A university robotics group studies how a flying machine can pick up, carry and set down objects in mid-air. It needs a hexacopter with parallel manipulator arms that hang below the body and share one hand. The test object is a light ball. The group flies in a hall and outdoors in dry, calm weather, from its own stand, so legs aren't needed now; places to try legs and a small camera later are wanted. Students change batteries between flights without tools, and take the arms off for transport. An operator must be able to cut the arms' power by radio while the craft flies on.

The builder is a prototype shop with machining, sheet work, woodworking, printing, moulding, welding and electronics benches, and with casting, forging, coating and catalogue suppliers within reach.

| Need | Target or limit |
|---|---|
| Yearly volume | 10 |
| Object | ball, 245 mm across, 0.43 kg; rated payload 0.5 kg |
| Hand travel, ball held | 150 mm to every side; 150 mm upward at the centre |
| Ball off-centre at pick-up | up to 20 mm |
| Arms hold the payload | in any posture, in a climb of 0.3 g |
| Take-off mass with payload | at most 15 kg |
| Full thrust | at least twice the loaded weight |
| Hover with payload | at least 12 minutes |
| Span over turning propellers | at most 1.8 m |
| Stored, arms off | within a 600 mm circle in plan |
| Supply, fully charged | below 60 V DC |
| One battery fails | controlled landing still possible |
| Existing payload rail standard | two round 12 mm rails, 155 mm between centres |
| Surroundings | 5 to 35 °C, dry |

---

The hand decides most of this machine, so I start there. The ball weighs little, but whatever carries it hangs from a craft that tilts, and each gram far from the body costs torque and steadiness.

**One hand on three limbs**

The arms are to share one hand; to see how many it takes, I first size one two-joint arm that carries the whole load. With an upper arm of 395 mm held level, I estimate 1.23 kg beyond its elbow (forearm, hand, payload) and 0.25 kg for the arm itself. That asks 1.23 × 9.81 × 0.395 + 0.25 × 9.81 × 0.2 = 5.3 N m, or 6.8 N m in the 0.3 g climb, before any servo rides on it. Three limbs at 120 degrees share hand and payload: 0.63 kg beyond each elbow gives 2.9 N m, and 3.8 N m in the climb. A bus servo rated 4 N m would cover that weight, though barely, but keeping the fingers shut brings the need to 6.0 N m at the centre and 6.8 N m off it, as the check at the end shows. So I take the same motor geared 1800:1 instead of 900:1, which is rated 8 N m. Its driver stops at 12 N m to spare the gears. It turns 83 degrees a second, which still moves the elbow at 0.57 m/s. Its rating would bear the single arm's 6.8 N m too, so weight alone doesn't call for three limbs. The hand does: two joints would move it in one plane only, and its ring hangs on three wrists.

Each limb has a 395 mm upper arm and a forearm of two 364 mm rods, 128 mm apart. The rods form a parallelogram, which keeps the lower crossbar parallel to the shoulder axis. With the ball raised 55 mm and carried 165 mm off centre, the shoulders work between about 25 and 68 degrees below level, and the rods swing 27 degrees sideways. Their forks allow 40. At the centre, a lift of 200 mm closes the elbow to 46 degrees; its limit is 40.

A rigid platform would need a gripper with its own motor and cable at the far end. I make the platform itself fold instead: a ring of six equal 148 mm links, each hinge twisted 90 degrees to the next. Such a loop has one movement. Three corners hang on posts from the limbs, and the other three carry fingers. Spreading the wrists from a radius of 90 to 103 mm swings the fingers from 6 to 18.5 degrees inward. Open, the rubber tips clear the ball by 23 mm all round. Closed, they touch it 18 degrees below its equator, so 0.5 kg rests on three contacts of 4.9 / (3 × sin 18°) = 5 N each, even without friction.

The price is that six servos share four freedoms, three shifts and the fold. They must be commanded together or they strain the ring. The ring also moves only if its links are alike, so a dowel sits tight in reamed holes of tube and eye and sets length and twist. The collar between them has a loose hole.

**Keeping the elbow motor at the shoulder**

An elbow servo at the elbow adds 100 g at 395 mm, or 0.39 N m. With the arms sloping in the climb, that would take another 1.3 × 0.39 × cos 49° = 0.3 N m of the shoulder servo's rating, and three such motors would swing 300 g far from the body. I put it opposite the shoulder servo and drive the elbow by a 12 mm toothed belt over equal 24-tooth pulleys. For its weight alone the forearm needs 1.7 N m held level and 2.2 in the climb; the elbow servo is rated 2.7, which keeping the fingers shut can exceed off centre. At that torque the belt pulls 2.7 / 0.0115 = 235 N. Set to 150 N a strand, the slack side keeps about 30 N. At the 8 N m stall it goes slack and the belt may jump, so software must limit the torque.

The two strands pull 300 N across the shoulder. A hardened axle in the arm's root carries the drive pulley on a needle bearing in the belt's own plane, which keeps that load out of both servos. At the far end the elbow eye slides in its collar; a fine nut sets the tension and a set screw locks it. The elbow runs in two angular-contact bearings because its pulley overhangs them. The wrist has no pulley, and plain ball bearings do.

**Lift and supply**

Six 500 mm propellers stand on a radius of 566.5 mm, with 66.5 mm between neighbouring tips. The span limit would admit 580 mm propellers and save about 14% of hover power, but the booms would grow by some 43 mm and bend 40% more. I keep 500.

Each motor gives 52 N at 5,100 rpm. It turns 130 rpm per volt, so one 22.2 V pack would give at most 2,886 rpm and 52 × (2,886 / 5,100)² = 17 N a rotor, or 100 N against a loaded weight of 123 N. Six packs therefore form three series pairs at 44.4 V, 50.4 V when full. Full power takes 135 A, or 45 A a pair.

A 30 A converter feeds the arm at 12 V; even without the shoulder drivers' limit, six stalled servos and the computer draw 27.4 A. A switch for each limb on the bus board cuts the servos' power from the radio's stop channel. The arms may then sink onto rubber bumpers and drop the ball; friction in the shoulders' low gearing may also hold them up, which is to be tested.

**Booms that fold, and what they are made of**

Thrust puts 52 × 0.4065 = 21 N m on a boom's hinge. I set the hinge low and let the socket's flange press on the root up to 40 mm above the pin. Thrust closes the joint with about 530 N, or 14 MPa in the pin's two shear sections. The quarter-turn knob only holds the boom up at rest.

Booms, links, rails, decks and base plate are phenolic laminate. It insulates beneath a 44 V board, lets the antennas see past it, weighs half as much as aluminium and reams cleanly. A 28/25 mm boom sees 52 × 364.5 / 785 = 24 MPa, which is low against the roughly 100 MPa that such laminate bears in bending. Its stiffness is the weak point: at about 7 GPa the tip rises some 4 mm in the hover and 11 mm at full thrust. Carbon tube of the same size would bend about a tenth as much, and is my first change if the flight control finds the booms too soft.

**Making ten a year**

Ten sets don't repay tooling for the large pieces. Plates are routed and tubes sawn; those that take cross pins are drilled in jigs. Joints, where threads and bearing fits matter, are milled or turned aluminium. Motor pods, battery bays, servo brackets and wrist posts are sintered nylon, with bearing seats and pilots bored afterwards. Nylon creeps under a screw, so each motor is bolted to an aluminium seat that passes through the pod's deck. Flat flanges, lids and cheeks are laser-cut. Only the fingertip earns a mould, a simple two-part one. Motors, controllers, packs, servos, bearings, belts and avionics are bought.

Each boom carries two power wires, gripped by a rubber grommet at the root, and a signal lead, with a loose coil inside that pays out in folding. The servos sit on the base, so no cable crosses a moving arm joint.

Assembly runs from the lower deck outward: booms and roots, power board, leads, bays, leg-mount rails, upper deck, avionics and cover. The payload rails follow. The arm base is built apart and hangs from the 12 mm rails on four saddles; eight screws hold it there. The base plate covers some of them, so its twelve screws must come out first. Rods, wrists and ring come next, propellers and packs last. A pack slides in until a tongue catches it, and a thumb frees it.

**Check against the brief**

One change, asked for under holding, isn't yet in the model that follows, and picking up a ball off centre may ask for another. The model can't be released before both are settled.

- Payload and ball: met at the fingers, with 5 N a contact for 0.5 kg. The 7 N of the climb bend a finger's tube with 7 × 96 / 124 = 5 MPa, a small part of its strength; the servos are judged below.
- Hand travel: the reach is met, 165 mm to the sides and 200 mm upward. Carrying the ball that far toward a limb stays open until the elbow drive is settled, as under holding.
- Ball 20 mm off centre: the open tips still clear it by 3 mm, but a post's fork can meet its crown about 14 mm before the hand is fully down, so the closing fingers would have to centre the ball from there. Whether they can, or longer fingers must hold the ring higher, has to be worked out before release; then capture is to be tested. Even over a centred ball the open forks touch some 2 mm early, so the hand has to start closing before it is right down.
- Holding in a 0.3 g climb: met at the centre, but not met far off centre without friction, whose share is still to be tested. With the arms level, the weight takes 3.8 of the shoulder servo's 8 N m. With the arms sloping, the wrists must also push outward to keep the fingers shut. Without friction I estimate 9 N each, or 9 × 0.395 × sin 49° = 2.7 N m on top of 1.9 N m of weight. In the climb that makes 1.3 × (2.7 + 1.9) = 6.0 N m; a 4 N m rating would fail even in the hover. Off centre, the swung rods pull the hand back, and the limbs it nears must pull harder. With the hand 165 mm out between two limbs, I estimate 12 N each, and their shoulders need 1.3 × (2.9 × cos 38° + 12 × 0.395 × sin 38°) = 6.8 N m, still within the rating. Straight toward one limb it is 13 N, less that wrist's 4.5 N share of the weight, and the elbow needs 1.3 × 0.364 × (13 × sin 49° − 4.5 × cos 49°) = 3.2 N m against its rated 2.7. I can't count on the rubber for the rest. How the six servos should share the load, and what elbow servo and belt that takes, has to be worked out over the whole travel.
- Take-off mass: met on my estimate, 12 kg plus 0.5 kg.
- Thrust: met at 44.4 V, 312 / 123 = 2.5. It falls roughly with the square of the voltage, to 2.1 at 40 V, so a thrust stand must show at what voltage a flight has to end.
- Hover: ideal power is 133 W a rotor, so at half efficiency the six take 1.6 kW; 80% of 599 Wh lasts about 18 minutes. With every servo stalled the arm would take some 0.4 kW more, which still leaves 14 minutes against the 12 asked. To be tested.
- Span: met, 1,633 mm.
- Stored: met, about 500 mm with all booms down and the blades folded. Taking the arms off is slow, with twenty screws and three leads to unplug, one of them under the cover. With the arm on, three booms fold only 55 degrees.
- Voltage: met, 50.4 V.
- One battery lost: two pairs carry 68 A each at full power, which the packs allow for ten seconds, and about 18 A in the hover. The landing is to be tested.
- Rails, tool-free packs and radio stop: met, by 12 mm rails 2 × 77.5 = 155 mm apart, a thumb catch for each pack and the switches on the bus board. If the radio link is lost, the arm keeps its power and its load, and can't be stopped in flight until the link returns; I still have to ask the group whether it wants that.
- Volume: met, with one simple mould.
- Surroundings: dry use only; motors and lower joints have no seals. Temperature is to be tested.
- Legs and camera: places are there, but the leg mounts aren't sized for a hard landing. That has to be done, with the legs' length and springing, before the craft lands on them.

design.py (build123d, millimetres) builds the pieces and their assembly, and ends with product, the parts list, where each made piece names the folder of its shop programs. Its other words: bodies: what moves as one, the first standing still; joins: how the copies of a body hold; joints: a tree, each at 0 in the pose drawn; flexible: thin and springy; stops: copies that meet at the end of a range; loops: pins that close a linkage; couples: gears, screws, belts and cables; followers: pushed along until they touch; cables: drawn only; order: each copy with the way it comes from, and how far; show: about six seconds of the product at work; stands: false if it is held, hung or bolted down; prop: only held or worked on; limbs: a latch, tab or flap that bends as part of its piece; yearly: how many are made in a year; spec: the ratings, loads, sizes and flows of such a product; drives: what moves each axis; tools: tool points with their payload; balances: it walks, flies, swims or balances. Part 1 of 4:

FILE: design.py
"""Folding-boom hexacopter with a three-limb parallel arm, whose platform is a six-link Bricard ring with three fingers."""

from collections import defaultdict
from itertools import combinations, product as every
from math import acos, atan, atan2, cos, degrees, dist, hypot, pi, radians, sin, sqrt, tan

from build123d import *


# ---- Body
NOSE = -30  # heading of the nose and the rails; booms lie at 0, 60, ... and limbs at 0, 120, 240
DECK_Z, DECK_T, DECK_GAP = 934, 2, 46  # top of the lower deck, thickness, room between the decks
ROOF_Z = DECK_Z + DECK_GAP + DECK_T
DECK_CORNER = [(154.5, 28), (143.5, 37.5)]  # one side of a boom's corner
DECK_HOLE_D = 44  # cable way in the middle of the upper deck
VENT_D, VENTS = 20, [(0, -62), (-14, -90), (-14, 92), (-91, 0), (98, 0)]  # along the nose; they let the avionics' heat out from under the cover
FEED_D, SIGNAL_AT, SIGNAL_D = 18, (55, 7), 8  # ways through the lower deck for the leads of the arm and of the link's antennas
CLEAR_M3, CLEAR_M4 = 3.4, 4.5
PILOT, SMALL_PILOT = 2.4, 1.7  # for thread-forming screws 3 and 2.2
GLUE, TUBE_GLUE, PIN_GLUE = 0.1, 0.3, 0.2  # play of a bonded spigot: in a turned bore, on raw tube, and of a cross pin
CLOCK_GRIP, END_GAP = 0.01, 0.2  # a link's cross pin is tight in tube and eye; a glue line at the tube's end takes up the saw's scatter
PRINT_PLAY = 0.4  # beside a sintered face
LEAD_IN, MOUTH = 0.3, 0.4  # chamfers on spigots and in bores

# ---- Boom hinge; root and socket are measured from the hinge pin
HINGE_R, HINGE_Z, HINGE_PIN = 160, 940, 5
SCREW_HEAD, SCREW_SINK_D, SCREW_FLOAT = (8, 2.5), 8.5, 0.1  # of the shoulder screws 5 x M4 in hinges and forks: the shoulder seats, the head stays clear
HINGE_SHOULDER, HINGE_THREAD = 28, 5
ROOT_BACK, ROOT_FACE, ROOT_W, EAR_R, EAR_GAP, NOTCH_X = -32, -2, 36, 6, 22, -6.5
ROOT_TOP = DECK_Z + DECK_GAP - HINGE_Z
ROOT_WINDOW, ROOT_WINDOW_Z = (20, 24), 20  # cable way
ROOT_SLOT, ROOT_SLOT_X = (12, 22), -14
GRIP_T, GRIP_SQUEEZE, GRIP_SLIT = 4, 0.2, 0.6
GRIP_LEADS = [(3.5, -2.5, 3.5), (-3.5, -2.5, 3.5), (0, 6, 3.1)]  # y, z and room of each lead in the window
MILL_R = 5.2  # inside corners that a 10 mm cutter leaves
ROOT_SCREW_X, ROOT_SCREW_Y, ROOT_POST_X = -26, 14, -11
ROOT_TAP, POST_TAP = 10, 10  # depths of the M3 and M4 holes
BOOM_RISE, BOOM_D, BOOM_BORE = 26, 28, 25
BOOM_Z = HINGE_Z + BOOM_RISE
SOCKET_D, SOCKET_END, SOCKET_SEAT, SOCKET_WAY = 31.5, 42, 3, 22
WAY_EDGE = 1  # chamfer that the leads slide over as the boom folds
FLANGE_LOW, FLANGE_TOP = 12, 43.3
KEEL_W, KEEL_R, KEEL_FLAT, KEEL_END_Z, KEEL_RECESS = 21.6, 5.5, 10, 8, 1.5
TONGUE_X, TONGUE_W, TONGUE_LOW, TONGUE_H = -8, 21.6, ROOT_TOP + 0.3, 5.4
BOOM_PINS, BOOM_PIN_D = (11, 29), 3  # from each end of the tube
KNOB_X, KNOB_REACH, KNOB_TAIL, KNOB_W = -17, 23, 12, 11
KNOB_LOW, KNOB_TOP, KNOB_BOSS_D, KNOB_LIFT = 7, 15, 13, 0.6
NOSE_R, NOSE_LOW, KNOB_PIVOT, KNOB_SEAT, KNOB_HEAD_D = 17, 2, 6, 12, 8
CAM_R, LATCH_PLAY = 14, 0.03  # the tongue is crowned, so the nose rides up it and draws the boom tight
LATCH_POST_SEAT, LATCH_POST_TAP = 8, 8
STOP_R, STOP_D, STOP_SEAT, KNOB_TURN = 8.8, 4, 5.5, 90  # a ball plunger is the stop pin, in an arc slot of the deck
PLUNGER_L, PLUNGER_LOW = 14, -1.7
DETENT_BALL, DETENT_STROKE, DETENT_D, DETENT_DEPTH = 3, 0.8, 2.2, 1.5  # its ball drops into the root at shut and at open
STOP_ROOM, STOP_TRIM = 0.6, 1.6  # the slot is wider than the pin, and so many degrees shorter at each end

# ---- Rotor; the mount is measured from where boom and rotor axis cross
ROTOR_R = 566.5
POD_D, POD_BORE, POD_LOW, POD_TOP, POD_DECK, POD_RIM = 71.5, 67, -10, 14, 4, 2
SLEEVE_END, SLEEVE_SEAT, SLEEVE_WAY = -80, -38.5, 19
BOOM_L = ROTOR_R + SLEEVE_SEAT - HINGE_R - SOCKET_SEAT
LID_T, LID_D, LID_SCREW_R = 1.5, 66.4, 29
LID_VENT, LID_VENT_Y = (3, 10), 23
MOTOR_D, MOTOR_H, MOTOR_FOOT_D, MOTOR_PCD, PHASE_AT = 66.5, 25, 60, 25, (25, 0)
PHASE_WAY = (7, 15)  # the motor's plug passes it
MOTOR_SEAT, MOTOR_SEAT_FLANGE, MOTOR_SEAT_BORE = (26, 26, 4), (40, 1.5), 12  # a rounded square through the pod's deck, on a round flange
ESC_SIZE, ESC_X = (36, 30, 9), -3
HUB_PILOT, HUB_SINK_D, HUB_SINK = 6, 6.5, 3.5
HUB_L, HUB_W, HUB_T, HUB_WING, HUB_WING_D, CAP_T = 64, 22, 7.5, 17, 11, 2.5
BLADE_PIVOT, BLADE_ROOT_D, BLADE_ROOT_T, BLADE_WASHER = 12.5, 22, 5, 0.8
BLADE_BUSH, BLADE_BUSH_BORE, BLADE_BUSH_SEAT, BLADE_SPRING, BLADE_PLAY = 8, 4.2, 1.2, 0.7, 0.05  # the bush sets the wave washer's room
BLADE_STACK = BLADE_SPRING + 2 * BLADE_WASHER + BLADE_ROOT_T
BLADE_ROWS = [(4, -9, 9, 4.4, 0), (14, -21, 21, 3, 4), (45, -22, 21, 2.8, 10), (70, -22, 8, 2.6, 18),
              (150, -21, 4, 2, 16), (233, -20, 0, 1.4, 14), (237.5, -17, -3, 1.2, 14)]  # x, trailing edge, leading edge, thickness, pitch

# ---- Battery bay, measured from the body's axis
BAY_MOUTH, BAY_FLANGE, BAY_SHELL, BAY_BACK = 177, 164, 132, 78
BAY_W, BAY_FLANGE_W, BAY_WALL, BAY_FLOOR = 92, 104, 2, 1.5
BAY_SCREW, BAY_DIMPLE = (128, 42.2), (172, 37)
# Six 21700 cells (21.5 x 70.2) lie across a pack in two nested layers, 75.3 long and 40.1 high; its board fills the nose
PACK, PACK_X, PACK_PLAY, PACK_NOSE = (100, 76, 42.4), 66, 0.4, 8
PULL, PULL_Z, PULL_LIP = (14.5, 40, 18), 23.2, (2, 4)  # finger pocket where the upper layer ends short, and the lip that the fingers hook behind
PACK_KEY, PACK_KEY_END = (2.4, 3.2), 150  # a rabbet in one lower edge rides on a rib of the bay, so the pack goes in one way only
CATCH_ROOT, CATCH_W, CATCH_BARB, CATCH_TURN = 143, 30, 3, 9
PLUG, PLUG_BACK, PLUG_PIN, PLUG_Z, PLUG_WALL = (9, 22, 11), 13, 4, 34, 1.5  # the shroud that enters the pack
PLUG_FLANGE, PLUG_FLANGE_X, PLUG_FLOAT, PLUG_LEAD, PLUG_PLAY = (2, 28), -6, 0.8, 1, 0.2  # it floats in its post
DATA_PINS = [(y, z) for y in (-7.8, 7.8) for z in (-1.6, 1.6)]
SOCKET_POST, SOCKET_SCREW, PEG_AT, PEG_D = (12, 36), (60, 10), (63.5, 15), 3.5
PDB_R, PDB_T, PDB_LIFT, PDB_SCREW_R = 50, 1.6, 6, 24
PAD_R, PAD_GAP, WIRE_HOLE, MODULE_PAD = 40, 3.6, 3, (16, 11)  # solder pads of the leads

# ---- Cover and masts, measured along the nose
COVER_PLAN = [(119, 26), (106, 40), (72, 53), (56, 56), (45, 62), (27, 76), (13, 108), (-42, 108), (-78, 81), (-104, 48), (-108, 30)]
COVER_H, COVER_WALL = 33, 1.6
COVER_NOSE, COVER_WING, COVER_TAIL = (26, 11), (48, 21), (79, 29)  # where each facet leaves the flat top, and its slope
HOOK_X, TAB_X, TAB_Y, COVER_TILT = -107.2, 119, 16, 4  # two tabs tuck under the deck at the nose, and one hook snaps at the tail
TAB_T, TAB_W, TAB_TOE, TAB_RISE = 3.2, 17, 1.8, 8
HOOK_W, HOOK_BARB, HOOK_SLIT, COVER_LIP = 10, 0.7, (1, 13), (3, 16, 2)
MASTS = [(-106, -61, -45), (-106, 61, 45), (105, 53, -45)]  # x, y, heading of the foot
FOOT_W, FOOT_H, FOOT_SCREW, FOOT_FLOOR, FOOT_SPIGOT = 13, 12, 16, 3, 6
FOOT_NOTCH, FOOT_NOTCH_X, FOOT_WAY, FOOT_SINK = (5.2, 4), 9, 3.5, (5, 2)
MAST_D, MAST_BORE, MAST_L, MAST_SLEEVE_D, MAST_SLEEVE_L, MAST_SEAT = 6, 3, 130, 10, 28, 16
ANTENNA_D, ANTENNA_RIM, ANTENNA_DOME, ANTENNA_SEAT = 62, 6, 7, 5
PAD_T = 3
AVIONICS = {"Flight controller": ((-54, 0), (42, 64, 19)), "Radio link": ((56, 0), (48, 68, 14)), "Power module": ((-8, 60), (51, 34, 12))}

RAIL_D, RAIL_BORE, RAIL_Y, RAIL_Z, RAIL_L = 12, 9, 77.5, 877, 292
GEAR_RAIL_Y, GEAR_RAIL_Z, GEAR_RAIL_L, GEAR_CLAMP_X = 96, 911, 252, 113
RAIL_CAP_D, RAIL_CAP_BORE, RAIL_CAP_L, RAIL_CAP_END = 14, RAIL_D + TUBE_GLUE, 9, 2
RING_OD, CLAMP_T, CLAMP_TOP, CLAMP_OFFSET, CLAMP_EAR, PINCH_AT, SLIT = 18, 9, 14, 3, 16, 12, 2.2
EAR_LOW, EAR_HIGH = -4, 6
POST_D, STUD_L, RELIEF, JAM_NUT, TOMMY_D = 9, 7, 1.5, 2, 3
HANGER_X = (HINGE_R + ROOT_POST_X) * cos(radians(30))
HANGER_L = DECK_Z - DECK_T - RAIL_Z - CLAMP_TOP - JAM_NUT - RELIEF
GEAR_SPACER_L = DECK_Z - DECK_T - GEAR_RAIL_Z - CLAMP_TOP
BEAM_T, BEAM_LOW, BEAM_HIGH = 8, 6, 15
SADDLE_T, SADDLE_W, SADDLE_FOOT, SADDLE_SCREW = 9, 32, 7, 12
SADDLE_X = 45
GEAR_W, GEAR_FRONT = 60, 146
LINK_ANTENNA, LINK_ANTENNA_AT = (10, 46, 1.5), (124, 0, -18)  # under each gear mount, with the ground in view

# ---- Arm base, measured along a limb; the elbow servo lies on the -y side
SHOULDER_R, SHOULDER_Z = 149, 809
SERVO_FRONT, SERVO_BACK, SERVO_H, SERVO_T = 11, -35.5, 27, 23
SERVO_SCREWS = [(x, z) for x in (-32, 8) for z in (-10.5, 10.5)]
HORN_D, HORN_T, HORN_PCD, HORN_OUT, HORN_PILOT = 20, 5.5, 14, 11.5, 6
SERVO_PILOT, SERVO_FACE_HOLES = 21, [(3, z) for z in (-7.5, 7.5)]
BRACKET_PIN, BRACKET_PIN_SEAT = 3, 6  # with the servo's pilot, two dowels put both servos of a limb in line
ARM_SERVO_Y, ELBOW_SERVO_Y = 19, -43.5  # gear faces of the two servos
CHEEK_IN, CHEEK_T = 7, 2
BRACKET_BACK, BRACKET_FRONT, BRACKET_ROOF, BRACKET_TOP = -42, 12, 19, 55
WEB_X, WEB_T, HEAD_L, HEAD_T, GUSSET = -23, 6, 28, 6.5, 13
TOE_X, TOE_T, TOE_SCREW_X = -56, 8, -50
BRACKET_W = CHEEK_IN + SERVO_T + CHEEK_T
BRACKET_SCREW_Y = [BRACKET_W / 2 - CHEEK_IN + s * 10 for s in (-1, 1)]
HEAD_SCREW_X = [WEB_X + s * 9 for s in (-1, 1)]
BASE_T, TOP_T = 2, 4
BASE_Z, TOP_Z = SHOULDER_Z - SERVO_H / 2 - BASE_T, SHOULDER_Z + BRACKET_TOP
LOBE_LEFT, LOBE_RIGHT, LOBE_BLEND, BASE_END, BASE_NOTCH = -72, 50, 100, 162, 118
TOP_STEP, TOP_END, TOP_BLEND = 155, 222, 160
BUMPER, BUMPER_WALL, BUMPER_EDGE = (7, 14), 1.5, -11  # a padded tongue of the base plate stops a powerless arm short of hanging straight
CAMERA_X, CAMERA_SIZE, CAMERA_SCREW_Y, CAMERA_LUG, CAMERA_GAP, CAMERA_DROP = 212, (16, 60, 6), 19, 7, 13, 19
COMPUTER_AT, COMPUTER, COMPUTER_SCREW = (3, -8), (76, 56, 28), 28
CONVERTER_AT, CONVERTER, CONVERTER_SCREW = (4, -14), (84, 48, 26), 30
BOX_AT, BOX, BOX_WALL, BOX_SCREW_Y = (67, -18), (38, 92, 27), 1.6, 42
BUS_BOARD, BUS_LIFT, BUS_SCREWS = (33, 74, 1.6), 7, [(-12, -24.3), (-12, 33)]
BUS_INLET, BUS_CUT_OFF = (-3.5, 13), (-11.6, -7.5)
VH_PITCH, VH_HOLE, VH_REACH = 3.96, 1.7, 13.4  # JST VH header: its pins, their holes, and how far behind its mouth they stand
BUS_SOCKETS = {"Limb socket": ((15.4, 15.8, 9.4), (-27.5, -10.3, 6.9)), "Computer socket": ((11.5, 14.9, 6.1), (24,))}  # side entry, along the open edge

# ---- Keyed plugs of the leads, and their sockets in the bought units: plug, x, y, z and heading. Only XT30 plugs carry 44.4 V
PLUGS = {"Signal plug": (5, 4), "Power plug": (7, 7), "Feed plug": (10, 5), "Phase plug": (13, 5), "Limb plug": (14, 6.5), "Computer plug": (12.3, 4),
         "Coax plug": (3.5, 3.5)}
PLUG_IN, PLUG_OUT = 4, 2.5
SERVO_JACKS = [("Power plug", SERVO_BACK, SERVO_T / 2 + y, 0, 180) for y in (-4.5, 4.5)]
JACKS = {"Flight controller": [*[("Signal plug", 21, 5.5 * n - 24.75, 14, 0) for n in range(10)], ("Signal plug", 21, -28, 5, 0), ("Power plug", 0, 32, 6, 90),
                               ("Signal plug", 21, 22, 8, 0)],
         "Radio link": [("Signal plug", -24, -28, 8, 180), ("Signal plug", -24, 0, 9, 180), ("Power plug", -16, 34, 7, 90),
                        ("Coax plug", -24, -12, 8, 180), ("Coax plug", -24, 12, 8, 180)],
         "Power module": [("Feed plug", 10, -17, 7, 270), ("Power plug", -25.5, -8, 6, 180), ("Power plug", 25.5, -8, 6, 0)],
         "Speed controller": [("Feed plug", -18, -3, 4.5, 180), ("Signal plug", -18, 6, 4.5, 180), ("Phase plug", 18, 0, 4.5, 0)],
         "Computer": [("Computer plug", 38, 12, 18, 0), ("Signal plug", -18, 28, 9, 90)],
         "Converter": [("Feed plug", -19, -24, 18, 270)],
         "Limb socket": [("Limb plug", 0, 0, 4.7, 0)], "Computer socket": [("Computer plug", 0, 0, 3, 0)],
         "Shoulder servo case": SERVO_JACKS, "Servo case": SERVO_JACKS}

# ---- Limb
UPPER_ARM, FOREARM, POST_L, ROD_SPAN = 395, 364, 88, 128
EYE_R, ROOT_EYE_W, EYE_W, EYE_NECK, EYE_NECK_D = 16, 15, 14, 38, 20
EYE_TAPER, FLAT_END, RUN_OUT = 12, 24, 10  # slope behind the eye; where its flats end, and the radius that they run out in
ARM_TUBE = dict(d=24, bore=21, neck=EYE_NECK, collar=10, spigot=26, shank=16, pin=3, pin_at=17,
                hollow=(12, 50))  # hollow: the lightening hole in an eye's shank
ROD_TUBE = dict(d=15, bore=13, neck=28, collar=10, spigot=16, shank=9, pin=2.5, pin_at=10, hollow=(6, 36))
RING_TUBE = dict(d=14, bore=12, neck=19, collar=9, spigot=14, shank=8, pin=2.5, pin_at=9, hollow=(5, 24))
ARM_VENT = 43  # from each collar; the air leaves there while the ends are bonded
# The elbow eye slides in its collar, and a nut on its neck (M16 x 1) jacks it out to tension the belt
ELBOW_END = {**ARM_TUBE, "shank": 14, "hollow": (8, 40)}
NUT_THREAD, NUT_PITCH, NUT_D, NUT_FLATS, NUT_L, NUT_ROOM_D, NUT_ROOM = 16, 1, 22, 20, 5.5, 16.5, 4
SLACKEN, TAKE_UP, SLIDE_PLAY = 2.5, 1, 0.03
LOCK_AT, LOCK_L, LOCK_FLAT = 7, 5, (10, 0.5)  # a set screw in the collar locks it
BEARING_6801, BEARING_7901 = (12, 14.9, 21, 5), (12, 15.8, 24, 6)  # bore, inner ring, outside, width; the elbow's pair stands back to back
NEEDLE_HK0609 = (6, 10, 9)
AXLE_D, AXLE_SEAT_D, AXLE_SEAT, AXLE_FILLET = 9, 8, 13, 0.5
HORN_CLEAR = 2.7
SEAT_GRIP, JOURNAL_GRIP, BUSH_GRIP = 0.02, 0.005, 0.04  # interference of a bearing in its seat (N7) and on its journal (k5), and of a bush
SEAT_GLUE, SEAT_SHOULDER = 0.04, 1.2  # play of a bearing that is bonded into nylon; height of the shoulder behind it
PULLEY_D, PULLEY_W, PULLEY_FLANGE_D, PULLEY_FLANGE_T, PULLEY_SPIGOT = 22.5, 13, 27, 1, 19
PULLEY_TEETH, GROOVE_DEPTH, GROOVE_FLOOR, GROOVE_FLANK = 24, 1.05, 1.6, 25  # for an AT3 belt
# The belt has 287 teeth and steel cords, and is set to 150 N a strand: about 120 N m/rad at the elbow
BELT_W, BELT_BACK = 12, 0.8
PULLEY_L = PULLEY_W + 2 * PULLEY_FLANGE_T
PULLEY_Y = ELBOW_SERVO_Y + HORN_OUT
BELT_Y = PULLEY_Y + PULLEY_L / 2
NEEDLE_Z = (PULLEY_L - NEEDLE_HK0609[2]) / 2
BAR_D, BAR_JOURNAL, BAR_SHOULDER, BAR_PLAY, BAR_PIN_Y = 16, 12, 14, 0.05, -12.5
FORK_BASE, FORK_THROAT, FORK_W, FORK_H, FORK_GAP = 22, 15, 19, 24, 12.4
BAR_HALF = ROD_SPAN / 2 - FORK_BASE
PIN_GRIP, PIN_PLAY, PIN_SINK_D, FORK_EDGE = 0.03, 0.03, 7.5, 3
FORK_SHOULDER, FORK_THREAD = 16, 4.8
BAR_PIN_D, BAR_TAP, STUD_TAP = 3, 11, 8
BAR_SHORT, BAR_PIN_TRAVEL = 0.7, 1  # the journal ends short of its fork and the pulley's pin lies in a slot, so the fork's screw clamps the bearings
KEY_W, KEY_L, KEY_DEPTH = 8, 4, 4.2  # flats that lock a fork on its crossbar
PIVOT_D, PIVOT_PLAY, BUSH_D = 5, 0.02, 7  # bushes
ROD_EYE_T, ROD_NECK_D, ROD_WAIST, NECK_BLEND = 12, 10.5, 17, 2.5
POST_EYE_R, POST_NECK, POST_SHAFT_D, POST_FORK_H, POST_GAP, POST_THROAT, POST_BASE, POST_SINK = 14.5, 24, 15, 27, 16.8, 16, 24, 2.2

# ---- Ring: six equal links, each hinge square to its links and twisted 90 degrees to the next
RING_LINK, RING_TWIST, FINGER_LEAN, OPEN_LEAN, FINGER_L = 148, 90, 18.5, 6, 114
LAP_R, LAP_GAP, LAP_T, LAP_SINK_D, LAP_SINK, LAP_NECK_D, LAP_WAIST = 10, 0.1, 8, 9, 1.5, 10, 12
FINGER_COLLAR, FINGER_SPIGOT, TIP_D, TIP_NECK, TIP_STEM = 10, 18, 25, 14, 12
BALL_D = 245


def ring_shape(finger_lean):
    """The posts' lean, the radii of knuckles and posts, and how far the knuckles hang below the posts."""
    out, lean = 1 / tan(radians(finger_lean)), tan(radians(finger_lean)) / 2
    knuckle, post = (4 * out + 2 * lean) / 3, (2 * out + 4 * lean) / 3
    drop = RING_LINK / sqrt(knuckle**2 + post**2 - knuckle * post + 1)
    return degrees(atan(lean)), knuckle * drop, post * drop, drop


def limb_angles(r, aside, z):
    """The upper arm's slope and the angle in the elbow, for a wrist at that place in the limb's own axes."""
    forearm, span = sqrt(FOREARM**2 - aside**2), hypot(r - SHOULDER_R, z - SHOULDER_Z)
    return (degrees(atan2(SHOULDER_Z - z, r - SHOULDER_R) - acos((UPPER_ARM**2 + span**2 - forearm**2) / (2 * UPPER_ARM * span))),
            degrees(acos((UPPER_ARM**2 + forearm**2 - span**2) / (2 * UPPER_ARM * forearm))))


POST_LEAN, KNUCKLE_R, POST_R, RING_DROP = ring_shape(FINGER_LEAN)
TIP_R = KNUCKLE_R - FINGER_L * sin(radians(FINGER_LEAN))
TIP_Z = BALL_D / 2 - sqrt(((BALL_D + TIP_D) / 2) ** 2 - TIP_R**2)
KNUCKLE_Z = TIP_Z + FINGER_L * cos(radians(FINGER_LEAN))
POST_Z = KNUCKLE_Z + RING_DROP
WRIST_R, WRIST_Z = POST_R + POST_L * sin(radians(POST_LEAN)), POST_Z + POST_L * cos(radians(POST_LEAN))
ARM_SLOPE, ELBOW_ANGLE = limb_angles(WRIST_R, 0, WRIST_Z)
SHOULDER_RANGE, ELBOW_RANGE = [round(a - ARM_SLOPE) for a in (0, 85)], [round(ELBOW_ANGLE - a) for a in (150, 40)]
EYE_FLANK = radians(ARM_SLOPE + SHOULDER_RANGE[1] - EYE_TAPER)  # slope of the root eye's side as it meets the bumper
BUMPER_X = round(SHOULDER_R - (EYE_R - (SERVO_H / 2 - BUMPER_WALL) * cos(EYE_FLANK)) / sin(EYE_FLANK) - BUMPER_WALL, 1)

UP = (Align.CENTER, Align.CENTER, Align.MIN)
DOWN = (Align.CENTER, Align.CENTER, Align.MAX)
LOW = (Align.MIN, Align.CENTER, Align.MIN)
CUT = Mode.SUBTRACT


def turn(point, angle):
    """A point of the plan, turned about the body's axis."""
    c, s = cos(radians(angle)), sin(radians(angle))
    return (point[0] * c - point[1] * s, point[0] * s + point[1] * c)


def pattern(points, count, start=0):
    return [turn(p, start + 360 * k / count) for k in range(count) for p in points]


def mirrored(points):
    return [(x, -y) for x, y in reversed(points)] + list(points)


def side(y):
    """The plane of x and z at that y; it faces -y."""
    return Plane.XZ.offset(-y)


def rounded_outline(corners):
    """A flat outline through corners (x, y, radius), anticlockwise."""
    with BuildSketch() as outline:
        Polygon(*[c[:2] for c in corners], align=None)
        for radius in sorted({c[2] for c in corners} - {0}):
            fillet([v for v in outline.vertices() if any(c[2] == radius and dist(c[:2], (v.X, v.Y)) < 0.01 for c in corners)], radius)
    return outline.sketch


def half_section(points):
    """The section (radius, z) of a round piece."""
    with BuildSketch(Plane.XZ) as section:
        with BuildLine():
            Polyline(*points, close=True)
        make_face()
    return section.sketch


def sleeve_section(outside, bore, length, edge=LEAD_IN):
    r, b = outside / 2, bore / 2
    return [(b, 0), (r - edge, 0), (r, edge), (r, length - edge), (r - edge, length), (b, length)]


def screw_seat(width, shoulder, thread):
    """The hole for a shoulder screw through a fork of that width, down from z = 0: sink, bore and M4 thread."""
    with BuildPart() as room:
        Cylinder(SCREW_SINK_D / 2, width - shoulder - thread + SCREW_FLOAT, align=DOWN)
        Cylinder(PIVOT_D / 2, width - thread, align=DOWN)
        Cylinder(2, width, align=DOWN)
    return room.part


# ---- Body
ROOT_SCREWS = pattern([(HINGE_R + ROOT_SCREW_X, s * ROOT_SCREW_Y) for s in (-1, 1)], 6)
BAY_SCREWS = pattern(mirrored([BAY_SCREW]), 6, NOSE)
SOCKET_SCREWS, PEGS = pattern(mirrored([SOCKET_SCREW]), 6, NOSE), pattern(mirrored([PEG_AT]), 6, NOSE)
COAX_WAYS = pattern([SIGNAL_AT], 2, NOSE + 90)
PDB_SCREWS = pattern([(PDB_SCREW_R, 0)], 3, 90)
GEAR_SCREWS = [turn((a * GEAR_CLAMP_X, b * (GEAR_RAIL_Y - CLAMP_OFFSET)), NOSE) for b in (-1, 1) for a in (-1, 1)]
MAST_SPOTS = [turn((x, y), NOSE) for x, y, _ in MASTS]
FOOT_SCREWS = [turn((x + FOOT_SCREW * cos(radians(a)), y + FOOT_SCREW * sin(radians(a))), NOSE) for x, y, a in MASTS]
LOWER_DECK_HOLES = {CLEAR_M3: ROOT_SCREWS + BAY_SCREWS + SOCKET_SCREWS + PDB_SCREWS, CLEAR_M4: pattern([(HINGE_R + ROOT_POST_X, 0)], 6) + GEAR_SCREWS,
                    FEED_D: [(0, 0)], SIGNAL_D: [SIGNAL_AT, *COAX_WAYS]}
UPPER_DECK_HOLES = {CLEAR_M3: ROOT_SCREWS + BAY_SCREWS, CLEAR_M4: FOOT_SCREWS, KNOB_PIVOT + 0.4: pattern([(HINGE_R + KNOB_X, 0)], 6), FOOT_SPIGOT + 0.2: MAST_SPOTS,
                    PEG_D + PRINT_PLAY: PEGS, VENT_D: [turn(p, NOSE) for p in VENTS], DECK_HOLE_D: [(0, 0)]}


def make_lower_deck():
    """Its corners stop the booms that fold right down."""
    sector = [(*p, 3) for p in mirrored(DECK_CORNER)]
    with BuildPart() as deck:
        with BuildSketch():
            add(rounded_outline([(*turn(c, 60 * k), c[2]) for k in range(6) for c in sector]))
            for d, spots in LOWER_DECK_HOLES.items():
                with Locations(*spots):
                    Circle(d / 2, mode=CUT)
        extrude(amount=DECK_T)
    return deck.part


def make_upper_deck():
    """Notched for the sockets' tongues, slotted for the knobs' stop pins and the cover's tabs and hook."""
    half = [(HINGE_R + TONGUE_X - 1, TONGUE_W / 2 + 1.5, 1.6), (DECK_CORNER[0][0], TONGUE_W / 2 + 1.5, 1), *[(*p, 3) for p in DECK_CORNER]]
    sector = [(x, -y, r) for x, y, r in reversed(half)] + half
    with BuildPart() as deck:
        with BuildSketch():
            add(rounded_outline([(*turn(c, 60 * k), c[2]) for k in range(6) for c in sector]))
            for d, spots in UPPER_DECK_HOLES.items():
                with Locations(*spots):
                    Circle(d / 2, mode=CUT)
            with PolarLocations(HINGE_R + KNOB_X, 6):
                SlotArc(Edge.make_circle(STOP_R, start_angle=180 + STOP_TRIM, end_angle=180 + KNOB_TURN - STOP_TRIM), STOP_D + STOP_ROOM, mode=CUT)
            with Locations(Rot(0, 0, NOSE) * Pos(HOOK_X + HOOK_BARB - 0.1, 0)):
                RectangleRounded(COVER_WALL + 2 * HOOK_BARB, HOOK_W + 3, 1.1, mode=CUT)
            with Locations(*[Rot(0, 0, NOSE) * Pos(TAB_X + 0.1, s * TAB_Y) for s in (-1, 1)]):
                RectangleRounded(TAB_T + TAB_TOE + 1, TAB_W + 4, 1.6, align=(Align.MAX, Align.CENTER), mode=CUT)
        extrude(amount=DECK_T)
    return deck.part


def root_profile():
    with BuildSketch() as profile:
        with Locations((ROOT_BACK, -EAR_R)):
            Rectangle(ROOT_FACE - ROOT_BACK, ROOT_TOP + EAR_R, align=Align.MIN)
            Rectangle(-ROOT_BACK, EAR_R, align=Align.MIN)
        Circle(EAR_R)
        fillet([v for v in profile.vertices() if abs(v.X - ROOT_FACE) < 0.01 and 0 < v.Y < EAR_R], MILL_R)
        with Locations((ROOT_SLOT_X, ROOT_WINDOW_Z)):
            SlotOverall(ROOT_SLOT[1], ROOT_SLOT[0], rotation=90, mode=CUT)
    return profile.sketch


def root_window():
    with BuildSketch() as window:
        with Locations((0, ROOT_WINDOW_Z)):
            RectangleRounded(*ROOT_WINDOW, MILL_R)
    return window.sketch


def root_notch():
    with BuildSketch() as notch:
        RectangleRounded(EAR_GAP, 2 * ROOT_WINDOW_Z, MILL_R)
    return notch.sketch


DETENTS = [(KNOB_X + x, y) for x, y in (turn((-STOP_R, 0), a) for a in (0, KNOB_TURN))]


def make_boom_root():
    """A cage between the decks. Thrust presses the socket on its face; its ears carry the hinge screw, which comes out once the next bay is off."""
    with BuildPart() as root:
        extrude(Plane.XZ * root_profile(), ROOT_W / 2, both=True)
        extrude(Plane.YZ.offset(ROOT_BACK) * root_window(), EAR_R - ROOT_BACK, mode=CUT)
        extrude(Plane.YZ.offset(NOTCH_X) * root_notch(), EAR_R - NOTCH_X, mode=CUT)
        with Locations(side(-ROOT_W / 2)):
            add(screw_seat(ROOT_W, HINGE_SHOULDER, HINGE_THREAD), mode=CUT)
        with Locations(*[(x, y, ROOT_TOP) for x, y in DETENTS]):
            Cylinder(DETENT_D / 2, DETENT_DEPTH, align=DOWN, mode=CUT)
        with Locations(*[(ROOT_SCREW_X, s * ROOT_SCREW_Y, ROOT_TOP) for s in (-1, 1)]):
            Cylinder(1.5, ROOT_TAP, align=DOWN, mode=CUT)
        with Locations((KNOB_X, 0, ROOT_TOP)):
            Cylinder((KNOB_PIVOT - PIN_GRIP) / 2, LATCH_POST_SEAT + 2, align=DOWN, mode=CUT)
        with Locations(*[(ROOT_SCREW_X, s * ROOT_SCREW_Y, -EAR_R) for s in (-1, 1)]):
            Cylinder(1.5, ROOT_TAP, align=UP, mode=CUT)
        with Locations((ROOT_POST_X, 0, -EAR_R)):
            Cylinder(2, POST_TAP, align=UP, mode=CUT)
    return root.part


def grommet_plan():
    with BuildSketch() as plan:
        RectangleRounded(ROOT_WINDOW[0] - GLUE, ROOT_WINDOW[1] - GLUE, MILL_R)
        for y, z, d in GRIP_LEADS:
            with Locations((y, z)):
                Circle((d - GRIP_SQUEEZE) / 2, mode=CUT)
                Rectangle(GRIP_SLIT, ROOT_WINDOW[1], align=(Align.CENTER, Align.MIN if z > 0 else Align.MAX), mode=CUT)
    return plan.sketch


def make_cable_grommet():
    """Slit to go over the leads. It grips them in the root, so that folding doesn't pull on their solder joints"""
    with BuildPart() as grommet:
        extrude(grommet_plan(), GRIP_T)
    return grommet.part


def socket_end_view():
    with BuildSketch() as view:
        with Locations((0, BOOM_RISE)):
            Circle(SOCKET_D / 2)
        with Locations((0, -KEEL_R)):
            Rectangle(KEEL_W, BOOM_RISE, align=(Align.CENTER, Align.MIN))
        fillet([v for v in view.vertices() if abs(abs(v.X) - KEEL_W / 2) < 0.01 and v.Y > 0], MILL_R)
    return view.sketch


def keel_nose():
    with BuildSketch() as nose:
        Circle(KEEL_R)
        with Locations((ROOT_FACE, 0)):
            Rectangle(KEEL_FLAT, FLANGE_LOW, align=Align.MIN)
        fillet([v for v in nose.vertices() if abs(v.X - ROOT_FACE) < 0.01 and 0 < v.Y < KEEL_R], MILL_R)
    return nose.sketch


def keel_sweep(rise=0):
    return Edge.make_three_point_arc((KEEL_FLAT, rise - KEEL_R), (25, rise + 4), (SOCKET_END, rise + KEEL_END_Z))


def keel_recess():
    with BuildSketch() as recess:
        SlotArc(keel_sweep(4).trim(0.05, 0.8), 3.2)
    return recess.sketch


CAM_X = KNOB_X + NOSE_R - LATCH_PLAY - CAM_R


def make_boom_socket():
    """Takes the boom tube. The keel hinges in the root, and the knob's nose hooks behind the tongue."""
    with BuildPart() as socket:
        extrude(Plane.YZ.offset(ROOT_FACE) * socket_end_view(), SOCKET_END - ROOT_FACE)
        with Locations((ROOT_FACE, 0, FLANGE_LOW)):
            Box(SOCKET_SEAT - ROOT_FACE, SOCKET_D, FLANGE_TOP - FLANGE_LOW, align=LOW)
        extrude(Plane.XZ * keel_nose(), KEEL_W / 2, both=True)
        with BuildSketch(Plane.XZ):
            with Locations((-KEEL_R, -KEEL_R)):
                Rectangle(KEEL_R, KEEL_R, align=Align.MIN)
            Circle(KEEL_R, mode=CUT)
            with BuildLine():
                add(keel_sweep())
                Polyline((SOCKET_END, KEEL_END_Z), (SOCKET_END, -KEEL_R), (KEEL_FLAT, -KEEL_R))
            make_face()
        extrude(amount=SOCKET_D, both=True, mode=CUT)
        with BuildSketch(Plane.XY.offset(FLANGE_TOP)):
            with Locations((TONGUE_X, 0)):
                Rectangle(-TONGUE_X, TONGUE_W, align=(Align.MIN, Align.CENTER))
            with Locations((CAM_X, 0)):
                Circle(CAM_R, mode=Mode.INTERSECT)
        extrude(amount=TONGUE_H)
        with Locations((TONGUE_X, 0, TONGUE_LOW)):
            Box(ROOT_FACE - TONGUE_X, TONGUE_W, FLANGE_TOP - TONGUE_LOW, align=LOW)
        for s in (-1, 1):
            extrude(side(s * KEEL_W / 2) * keel_recess(), KEEL_RECESS, both=True, mode=CUT)
        with Locations(Plane((SOCKET_END, 0, BOOM_RISE), z_dir=(1, 0, 0))):
            CounterBoreHole(SOCKET_WAY / 2, (BOOM_D + TUBE_GLUE) / 2, SOCKET_END - SOCKET_SEAT, SOCKET_END - ROOT_FACE)
            Cone((BOOM_D + TUBE_GLUE) / 2, (BOOM_D + TUBE_GLUE) / 2 + MOUTH, MOUTH, align=DOWN, mode=CUT)
        with Locations(Plane((ROOT_FACE, 0, BOOM_RISE), z_dir=(-1, 0, 0))):
            Cone(SOCKET_WAY / 2, SOCKET_WAY / 2 + WAY_EDGE, WAY_EDGE, align=DOWN, mode=CUT)
        with Locations(Plane.XZ):
            Cylinder((HINGE_PIN + PIN_PLAY) / 2, SOCKET_D, mode=CUT)
            with Locations(*[(SOCKET_SEAT + x, BOOM_RISE) for x in BOOM_PINS]):
                Cylinder((BOOM_PIN_D + PIN_GLUE) / 2, 2 * SOCKET_D, mode=CUT)
    return socket.part


def knob_plan():
    with BuildSketch() as plan:
        with Locations(((KNOB_REACH - KNOB_TAIL) / 2, 0)):
            RectangleRounded(KNOB_REACH + KNOB_TAIL, KNOB_W, 1.5)
    return plan.sketch


def make_latch_knob():
    with BuildPart() as knob:
        extrude(Plane.XY.offset(NOSE_LOW) * knob_plan(), KNOB_TOP - NOSE_LOW)
        Cylinder(NOSE_R, KNOB_LOW, align=UP, mode=CUT)
        with BuildSketch(Plane.XY.offset(KNOB_LIFT)):
            Circle(KNOB_BOSS_D / 2)
            add(knob_plan(), mode=Mode.INTERSECT)
        extrude(amount=KNOB_LOW - KNOB_LIFT)
        with Locations((0, 0, KNOB_TOP)):
            CounterBoreHole((KNOB_PIVOT + 0.1) / 2, KNOB_HEAD_D / 2, KNOB_TOP - KNOB_SEAT)
        with Locations((-STOP_R, 0, KNOB_LOW)):
            Cylinder((STOP_D + GLUE) / 2, STOP_SEAT, align=UP, mode=CUT)
    return knob.part


def tube(d, bore, length, holes=(), hole_d=0):
    with BuildPart() as piece:
        with BuildSketch():
            Circle(d / 2)
            Circle(bore / 2, mode=CUT)
        extrude(amount=length)
        for z, heading in holes:
            with Locations(Pos(0, 0, z) * Rot(0, 0, heading) * Rot(0, 90, 0)):
                Cylinder(hole_d / 2, 2 * d, mode=CUT)
    return piece.part


BOOM_HOLES = [(z, 90) for x in BOOM_PINS for z in (x, BOOM_L - x)]


def make_boom():
    return tube(BOOM_D, BOOM_BORE, BOOM_L, BOOM_HOLES, BOOM_PIN_D + PIN_GLUE)


LID_SCREWS = pattern([(LID_SCREW_R, 0)], 2, 50) + pattern([(LID_SCREW_R, 0)], 2, 130)
MOTOR_SCREWS = pattern([(MOTOR_PCD / 2, 0)], 4, 45)


def motor_seat_plan(play=0):
    with BuildSketch() as plan:
        RectangleRounded(MOTOR_SEAT[0] + play, MOTOR_SEAT[1] + play, MOTOR_SEAT[2] + play / 2)
    return plan.sketch


def make_motor_mount():
    """A pod that carries the motor and hides its controller, with a sleeve for the boom."""
    ceiling, rim = POD_TOP - POD_DECK, MOTOR_FOOT_D / 2 + PRINT_PLAY
    with BuildPart() as mount:
        revolve(half_section([(0, POD_LOW), (POD_D / 2 - 0.5, POD_LOW), (POD_D / 2, POD_LOW + 0.5), (POD_D / 2, POD_TOP),
                              (POD_D / 2 - POD_RIM, POD_TOP + POD_RIM), (0, POD_TOP + POD_RIM)]))
        with BuildSketch(Plane.YZ.offset(SLEEVE_END)):
            Circle(SOCKET_D / 2)
        extrude(amount=-SLEEVE_END - POD_BORE / 2 + 3)
        with Locations((0, 0, ceiling)):
            Cylinder(POD_BORE / 2, POD_D, align=DOWN, mode=CUT)
        with Locations((0, 0, POD_TOP)):
            Cylinder(rim, POD_D, align=UP, mode=CUT)
        with Locations(*[(x, y, POD_LOW + LID_T) for x, y in LID_SCREWS]):
            Cylinder(5, ceiling - POD_LOW - LID_T, align=UP)
            Cylinder(PILOT / 2, 11, align=UP, mode=CUT)
        with Locations(Plane((SLEEVE_END, 0, 0), z_dir=(-1, 0, 0))):
            CounterBoreHole(SLEEVE_WAY / 2, (BOOM_D + GLUE + PRINT_PLAY) / 2, SLEEVE_SEAT - SLEEVE_END, 55)
            Cone(BOOM_D / 2, BOOM_D / 2 + 0.7, 0.7, align=DOWN, mode=CUT)
        with Locations(*[Pos(SLEEVE_SEAT - x, 0, 0) * Rot(90, 0, 0) for x in BOOM_PINS]):
            Cylinder((BOOM_PIN_D + PRINT_PLAY) / 2, 2 * SOCKET_D, mode=CUT)
        with BuildSketch(Plane.XY.offset(ceiling)):
            add(motor_seat_plan(PRINT_PLAY))
            with Locations(PHASE_AT):
                RectangleRounded(*PHASE_WAY, 2)
        extrude(amount=POD_DECK, mode=CUT)
    return mount.part


def make_motor_seat():
    """The motor is screwed to it, metal on metal, so no preload passes through the pod's nylon. Its flange takes the thrust, its square the torque"""
    with BuildPart() as seat:
        extrude(motor_seat_plan(), POD_DECK)
        Cylinder(MOTOR_SEAT_FLANGE[0] / 2, MOTOR_SEAT_FLANGE[1], align=DOWN)
        with Locations((0, 0, POD_DECK)):
            Hole(MOTOR_SEAT_BORE / 2)
            with Locations(*MOTOR_SCREWS):
                Hole(CLEAR_M3 / 2)
    return seat.part


def lid_plan():
    with BuildSketch() as plan:
        Circle(LID_D / 2)
        with Locations(*LID_SCREWS):
            Circle(CLEAR_M3 / 2, mode=CUT)
        with GridLocations(7, 2 * LID_VENT_Y, 4, 2):
            SlotOverall(LID_VENT[1], LID_VENT[0], rotation=90, mode=CUT)
    return plan.sketch


def make_mount_lid():
    """Shuts the pod and cools the speed controller"""
    with BuildPart() as lid:
        extrude(lid_plan(), LID_T)
    return lid.part


def hub_plan():
    with BuildSketch() as plan:
        SlotOverall(HUB_L, HUB_W)
        SlotOverall(2 * HUB_WING + HUB_WING_D, HUB_WING_D, rotation=90)
        fillet([v for v in plan.vertices() if abs(abs(v.Y) - HUB_W / 2) < 0.01 and abs(v.X) < HUB_W / 2], MILL_R)
    return plan.sketch


def make_propeller_hub():
    with BuildPart() as hub:
        extrude(hub_plan(), HUB_T)
        with Locations((0, 0, HUB_T)):
            Hole(HUB_PILOT / 2)  # pilot on the motor's shaft
            with GridLocations(2 * BLADE_PIVOT, 1, 2, 1):
                CounterBoreHole(2, BLADE_BUSH / 2, BLADE_BUSH_SEAT)
            with GridLocations(1, 2 * HUB_WING, 1, 2):
                CounterBoreHole(CLEAR_M3 / 2, HUB_SINK_D / 2, HUB_SINK)
    return hub.part


BLADE_BUSH_SECTION = sleeve_section(BLADE_BUSH - PIVOT_PLAY, BLADE_BUSH_BORE, BLADE_BUSH_SEAT + BLADE_STACK, 0.2)


def make_blade_bush():
    """The blade turns on it. Its screw (10.9, 2.5 N m) clamps it solid between hub and cap, so the thread takes no bending"""
    with BuildPart() as bush:
        revolve(half_section(BLADE_BUSH_SECTION))
    return bush.part


def cap_plan():
    with BuildSketch() as plan:
        SlotOverall(HUB_L, HUB_W)
        with GridLocations(2 * BLADE_PIVOT, 1, 2, 1):
            Circle(2.1, mode=CUT)
    return plan.sketch


def make_propeller_cap():
    with BuildPart() as cap:
        extrude(cap_plan(), CAP_T)
    return cap.part


def make_battery_bay():
    """An open mouth with a flange; behind it a tray guides the pack. A tongue in the floor catches the pack, and a thumb on its ramp frees it."""
    guide, front = PACK[1] / 2 + PACK_PLAY, PACK_X + PACK[0] + PACK_PLAY
    with BuildPart() as bay:
        with BuildSketch():
            Polygon(*mirrored([(BAY_MOUTH, BAY_FLANGE_W / 2), (BAY_FLANGE + 3, BAY_FLANGE_W / 2), (BAY_FLANGE, BAY_W / 2), (BAY_SHELL - 8, BAY_W / 2)]), align=None)
        extrude(amount=DECK_GAP)
        with BuildSketch(Plane.XY.offset(BAY_FLOOR)):
            Polygon(*mirrored([(BAY_MOUTH, BAY_W / 2 + 2), (BAY_FLANGE + 5, BAY_W / 2 + 2), (BAY_FLANGE + 3, BAY_W / 2 - BAY_WALL),
                               (BAY_SHELL + 8, BAY_W / 2 - BAY_WALL), (BAY_SHELL, guide), (BAY_SHELL - 8, guide)]), align=None)
        extrude(amount=DECK_GAP - 2 * BAY_FLOOR, mode=CUT)
        with BuildSketch(Plane.XZ):
            with Locations((BAY_SHELL + 19, DECK_GAP / 2)):
                RectangleRounded(18, 30, 2)
        extrude(amount=BAY_W, both=True, mode=CUT)
        with Locations((BAY_BACK, 0, 0)):
            Box(BAY_SHELL - 8 - BAY_BACK, 2 * (guide + BAY_WALL), BAY_FLOOR, align=LOW)
            with GridLocations(1, 2 * guide + BAY_WALL, 1, 2):
                Box(BAY_SHELL - 8 - BAY_BACK, BAY_WALL, 8, align=LOW)
        with Locations((BAY_BACK, guide - PACK_KEY[0] / 2, BAY_FLOOR)):
            Box(PACK_KEY_END - BAY_BACK, PACK_KEY[0], PACK_KEY[1] - PACK_PLAY, align=LOW)
        with BuildSketch():
            with Locations((CATCH_ROOT, 0)), GridLocations(1, CATCH_W + 1, 1, 2):
                Rectangle(BAY_MOUTH - CATCH_ROOT, 1, align=(Align.MIN, Align.CENTER))
            with Locations((106, 0)):
                RectangleRounded(40, 50, 6)
        extrude(amount=BAY_FLOOR, mode=CUT)
        with BuildSketch(Plane.XZ):
            Polygon((front, BAY_FLOOR), (BAY_MOUTH, BAY_FLOOR), (front + 2, BAY_FLOOR + CATCH_BARB), (front, BAY_FLOOR + CATCH_BARB), align=None)
        extrude(amount=CATCH_W / 2, both=True)
        with Locations(*[(x, y, DECK_GAP) for x, y in mirrored([BAY_SCREW])]):
            Hole(PILOT / 2)
        with Locations(*[Plane((BAY_DIMPLE[0], s * BAY_FLANGE_W / 2, BAY_DIMPLE[1]), z_dir=(0, s, 0)) for s in (-1, 1)]):
            Hole(1, 2)
    return bay.part


PLUG_FLANGE_H = 2 * (DECK_GAP - PLUG_FLOAT - PLUG_Z)

def make_socket_post():
    """Screwed to the lower deck and pegged into the upper one, which shuts the pack's socket in its slot"""
    depth, width = SOCKET_POST
    with BuildPart() as post:
        with Locations((PACK_X - depth, 0, 0)):
            Box(depth, width, DECK_GAP, align=LOW)
        with Locations((PACK_X - depth, 0, PLUG_Z - PLUG[2] / 2 - PLUG_FLOAT)):
            Box(depth, PLUG[1] + 2 * PLUG_FLOAT, DECK_GAP, align=LOW, mode=CUT)
        with Locations((PACK_X + PLUG_FLANGE_X, 0, PLUG_Z - PLUG_FLANGE_H / 2 - PLUG_FLOAT)):
            Box(PLUG_FLANGE[0] + PRINT_PLAY, PLUG_FLANGE[1] + 2 * PLUG_FLOAT, DECK_GAP, align=UP, mode=CUT)
        with Locations(*[(x, y, DECK_GAP) for x, y in mirrored([PEG_AT])]):
            Cylinder(PEG_D / 2, DECK_T - 0.2, align=UP)
        chamfer(post.edges().group_by(Axis.Z)[-1], MOUTH)
        with Locations(*mirrored([SOCKET_SCREW])):
            Cylinder(PILOT / 2, 11, align=UP, mode=CUT)
    return post.part


def make_power_board():
    """Joins the six packs and feeds the rotors, the avionics and the arm"""
    with BuildPart() as board:
        with BuildSketch():
            Circle(PDB_R)
            with Locations(*PDB_SCREWS):
                Circle(1.6, mode=CUT)
            with Locations(*pattern(mirrored([(PAD_R, PAD_GAP)]), 12), *pattern([(PAD_GAP, 0)], 2)):
                Circle(WIRE_HOLE / 2, mode=CUT)
        extrude(amount=PDB_T)
    return board.part


def cover_body(wall):
    """The cover's plan under five flat facets, shrunk by a wall."""
    with BuildPart() as body:
        with BuildSketch():
            Polygon(*mirrored(COVER_PLAN), align=None)
            if wall:
                offset(amount=-wall, kind=Kind.INTERSECTION)
        extrude(amount=COVER_H - wall)
        for heading, (start, slope) in ((0, COVER_NOSE), (90, COVER_WING), (180, COVER_TAIL), (270, COVER_WING)):
            facet = Plane((*turn((start, 0), heading), COVER_H), z_dir=(*turn((sin(radians(slope)), 0), heading), cos(radians(slope))))
            split(bisect_by=facet.offset(-wall), keep=Keep.BOTTOM)
    return body.part


def make_cover():
    """A push on the tongue at its tail frees the hook, and the lips beside the tongue lift it"""
    w, low = COVER_WALL / 2, -DECK_T - 1.7
    hook = [(-w, 0), (-w, low), (w - 0.2, low), (w + 0.1 + HOOK_BARB, low + 1), (w + 0.1 + HOOK_BARB, low + 1.2), (w, low + 1.45), (w, 0)]
    tab = [(0, TAB_RISE), (-COVER_WALL, TAB_RISE), (-TAB_T, TAB_RISE / 2), (-TAB_T, low), (TAB_TOE, low), (TAB_TOE, low + 1.1), (0, low + 1.45)]
    with BuildPart() as cover:
        add(cover_body(0))
        add(cover_body(COVER_WALL), mode=CUT)
        for x, y, heading, outline, width in ((HOOK_X, 0, 180, hook, HOOK_W), *[(TAB_X, s * TAB_Y, 0, tab, TAB_W) for s in (-1, 1)]):
            with BuildSketch(Plane(Location((x, y, 0), heading) * Location(Plane.XZ))):
                Polygon(*outline, align=None)
            extrude(amount=width / 2, both=True)
        with Locations((HOOK_X, 0, 0)), GridLocations(1, HOOK_W + HOOK_SLIT[0], 1, 2):
            Box(2 * COVER_WALL, *HOOK_SLIT, align=UP, mode=CUT)
        with Locations((HOOK_X - w - COVER_LIP[0], 0, HOOK_SLIT[1] - COVER_LIP[2])), GridLocations(1, 2 * (HOOK_W + COVER_LIP[1] / 2), 1, 2):
            Box(*COVER_LIP, align=LOW)
    return cover.part


def foot_plan():
    with BuildSketch() as plan:
        with Locations((FOOT_SCREW / 2, 0)):
            SlotCenterToCenter(FOOT_SCREW, FOOT_W)
    return plan.sketch


def make_mast_foot():
    """A spigot and one screw hold it on the deck; the antenna's lead passes through the spigot."""
    with BuildPart() as foot:
        extrude(foot_plan(), FOOT_H)
        Cylinder(FOOT_SPIGOT / 2, DECK_T - 0.2, align=DOWN)
        with Locations((FOOT_NOTCH_X, 0, FOOT_H)):
            Box(FOOT_NOTCH[0], FOOT_W, FOOT_NOTCH[1], align=DOWN, mode=CUT)
        with Locations((0, 0, FOOT_H)):
            CounterBoreHole(FOOT_WAY / 2, (MAST_SLEEVE_D + GLUE) / 2, FOOT_H - FOOT_FLOOR)
        with Locations((FOOT_SCREW, 0, FOOT_H)):
            CounterBoreHole(2, FOOT_SINK[0] / 2, FOOT_SINK[1])
    return foot.part


MAST_SLEEVE_SECTION = sleeve_section(MAST_SLEEVE_D, MAST_BORE, MAST_SLEEVE_L)


def make_mast_sleeve():
    with BuildPart() as sleeve:
        revolve(half_section(MAST_SLEEVE_SECTION))
        with Locations((0, 0, MAST_SLEEVE_L)):
            CounterSinkHole((MAST_D + GLUE) / 2, (MAST_D + GLUE) / 2 + MOUTH, MAST_SLEEVE_L - MAST_SEAT, 90)
    return sleeve.part


def make_mast():
    return tube(MAST_D, MAST_BORE, MAST_L)


# ---- Rails; the profiles lie across the rail, with x outboard and y up
def make_payload_rail():
    return tube(RAIL_D, RAIL_BORE, RAIL_L)


def make_gear_rail():
    return tube(RAIL_D, RAIL_BORE, GEAR_RAIL_L)


def make_rail_cap():
    with BuildPart() as cap:
        Cylinder(RAIL_CAP_D / 2, RAIL_CAP_L, align=UP)
        chamfer(cap.edges().filter_by(GeomType.CIRCLE).sort_by(Axis.Z)[0], 1)
        with Locations((0, 0, RAIL_CAP_L)):
            CounterSinkHole(RAIL_CAP_BORE / 2, RAIL_CAP_BORE / 2 + MOUTH, RAIL_CAP_L - RAIL_CAP_END, 90)
    return cap.part


def inside_corners(sketch, centre=(0, 0)):
    """The corners that lie on the outside of a rail's ring."""
    return [v for v in sketch.vertices() if abs(dist((v.X, v.Y), centre) - RING_OD / 2) < 0.01]


def clamp_profile():
    with BuildSketch() as profile:
        Circle(RING_OD / 2)
        with Locations((-RING_OD / 2, 0)):
            Rectangle(RING_OD - 2 * CLAMP_OFFSET, CLAMP_TOP, align=Align.MIN)
        with Locations((0, EAR_LOW)):
            Rectangle(CLAMP_EAR, EAR_HIGH - EAR_LOW, align=Align.MIN)
        fillet([v for v in inside_corners(profile) if v.X > 0], 1.6)
        Circle((RAIL_D + PIN_PLAY) / 2, mode=CUT)
        Rectangle(CLAMP_EAR, SLIT, align=(Align.MIN, Align.CENTER), mode=CUT)
    return profile.sketch


def make_rail_clamp():
    with BuildPart() as clamp:
        extrude(clamp_profile(), CLAMP_T / 2, both=True)
        with Locations(side(0)):
            with Locations((PINCH_AT, 0)):
                Cylinder(CLEAR_M3 / 2, -EAR_LOW, align=UP, mode=CUT)
                Cylinder(1.5, EAR_HIGH, align=DOWN, mode=CUT)
            with Locations((-CLAMP_OFFSET, 0, -CLAMP_TOP)):
                Cylinder(2, CLAMP_TOP - 3, align=UP, mode=CUT)
    return clamp.part


def saddle_profile():
    with BuildSketch() as profile:
        Circle(RING_OD / 2)
        with Locations((0, -RING_OD / 2)):
            Rectangle(SADDLE_W, SADDLE_FOOT, align=(Align.CENTER, Align.MIN))
        with Locations((-EAR_HIGH, 0)):
            Rectangle(EAR_HIGH - EAR_LOW, CLAMP_EAR, align=Align.MIN)
        fillet([v for v in inside_corners(profile) if abs(v.Y) > 1 and abs(v.X) > 1], 1.6)
        Circle((RAIL_D + PIN_PLAY) / 2, mode=CUT)
        Rectangle(SLIT, CLAMP_EAR, align=(Align.CENTER, Align.MIN), mode=CUT)
    return profile.sketch


def make_saddle():
    """Holds the arm's top plate on a rail"""
    with BuildPart() as saddle:
        extrude(saddle_profile(), SADDLE_T / 2, both=True)
        with Locations(Plane((0, PINCH_AT, 0), z_dir=(1, 0, 0))):
            Cylinder(CLEAR_M3 / 2, -EAR_LOW, align=UP, mode=CUT)
            Cylinder(1.5, EAR_HIGH, align=DOWN, mode=CUT)
        with Locations(side(-RING_OD / 2)):
            with GridLocations(2 * SADDLE_SCREW, 1, 2, 1):
                Cylinder(1.5, SADDLE_FOOT, align=DOWN, mode=CUT)
    return saddle.part


def beam_profile():
    with BuildSketch() as profile:
        with GridLocations(2 * RAIL_Y, 1, 2, 1):
            Circle(RING_OD / 2)
        with BuildLine():
            Polyline((-RAIL_Y, 0), (-RAIL_Y + 18, BEAM_LOW), (RAIL_Y - 18, BEAM_LOW), (RAIL_Y, 0), (RAIL_Y, RING_OD / 2), (RAIL_Y - 18, BEAM_HIGH),
                     (-RAIL_Y + 18, BEAM_HIGH), (-RAIL_Y, RING_OD / 2), close=True)
        make_face()
        fillet([v for s in (-1, 1) for v in inside_corners(profile, (s * RAIL_Y, 0)) if 1 < v.Y < BEAM_LOW], 3.2)
        with GridLocations(2 * RAIL_Y, 1, 2, 1):
            Circle((RAIL_D + TUBE_GLUE) / 2, mode=CUT)
    return profile.sketch


def make_cross_beam():
    with BuildPart() as beam:
        extrude(beam_profile(), BEAM_T / 2, both=True)
    return beam.part


HANGER_LOW, HANGER_HIGH = -RELIEF - JAM_NUT - STUD_L, HANGER_L + DECK_T + STUD_L
HANGER_SECTION = [(0, HANGER_LOW), (1.5, HANGER_LOW), (2, HANGER_LOW + 0.5), (2, -RELIEF), (1.5, -RELIEF), (1.5, 0), (POST_D / 2, 0), (POST_D / 2, HANGER_L),
                  (1.5, HANGER_L), (1.5, HANGER_L + RELIEF), (2, HANGER_L + RELIEF), (2, HANGER_HIGH - 0.5), (1.5, HANGER_HIGH), (0, HANGER_HIGH)]


def make_hanger_post():
    """An M4 stud at each end, behind a thread relief. A tommy bar tightens it in the root; a jam nut locks the clamp in line with the rail."""
    with BuildPart() as post:
        revolve(half_section(HANGER_SECTION))
        with Locations(Pos(0, 0, HANGER_L / 2) * Rot(0, 90, 0)):
            Cylinder(TOMMY_D / 2, 2 * POST_D, mode=CUT)
    return post.part


GEAR_SPACER_SECTION = sleeve_section(POST_D, CLEAR_M4, GEAR_SPACER_L)


def make_gear_spacer():
    with BuildPart() as spacer:
        revolve(half_section(GEAR_SPACER_SECTION))
    return spacer.part
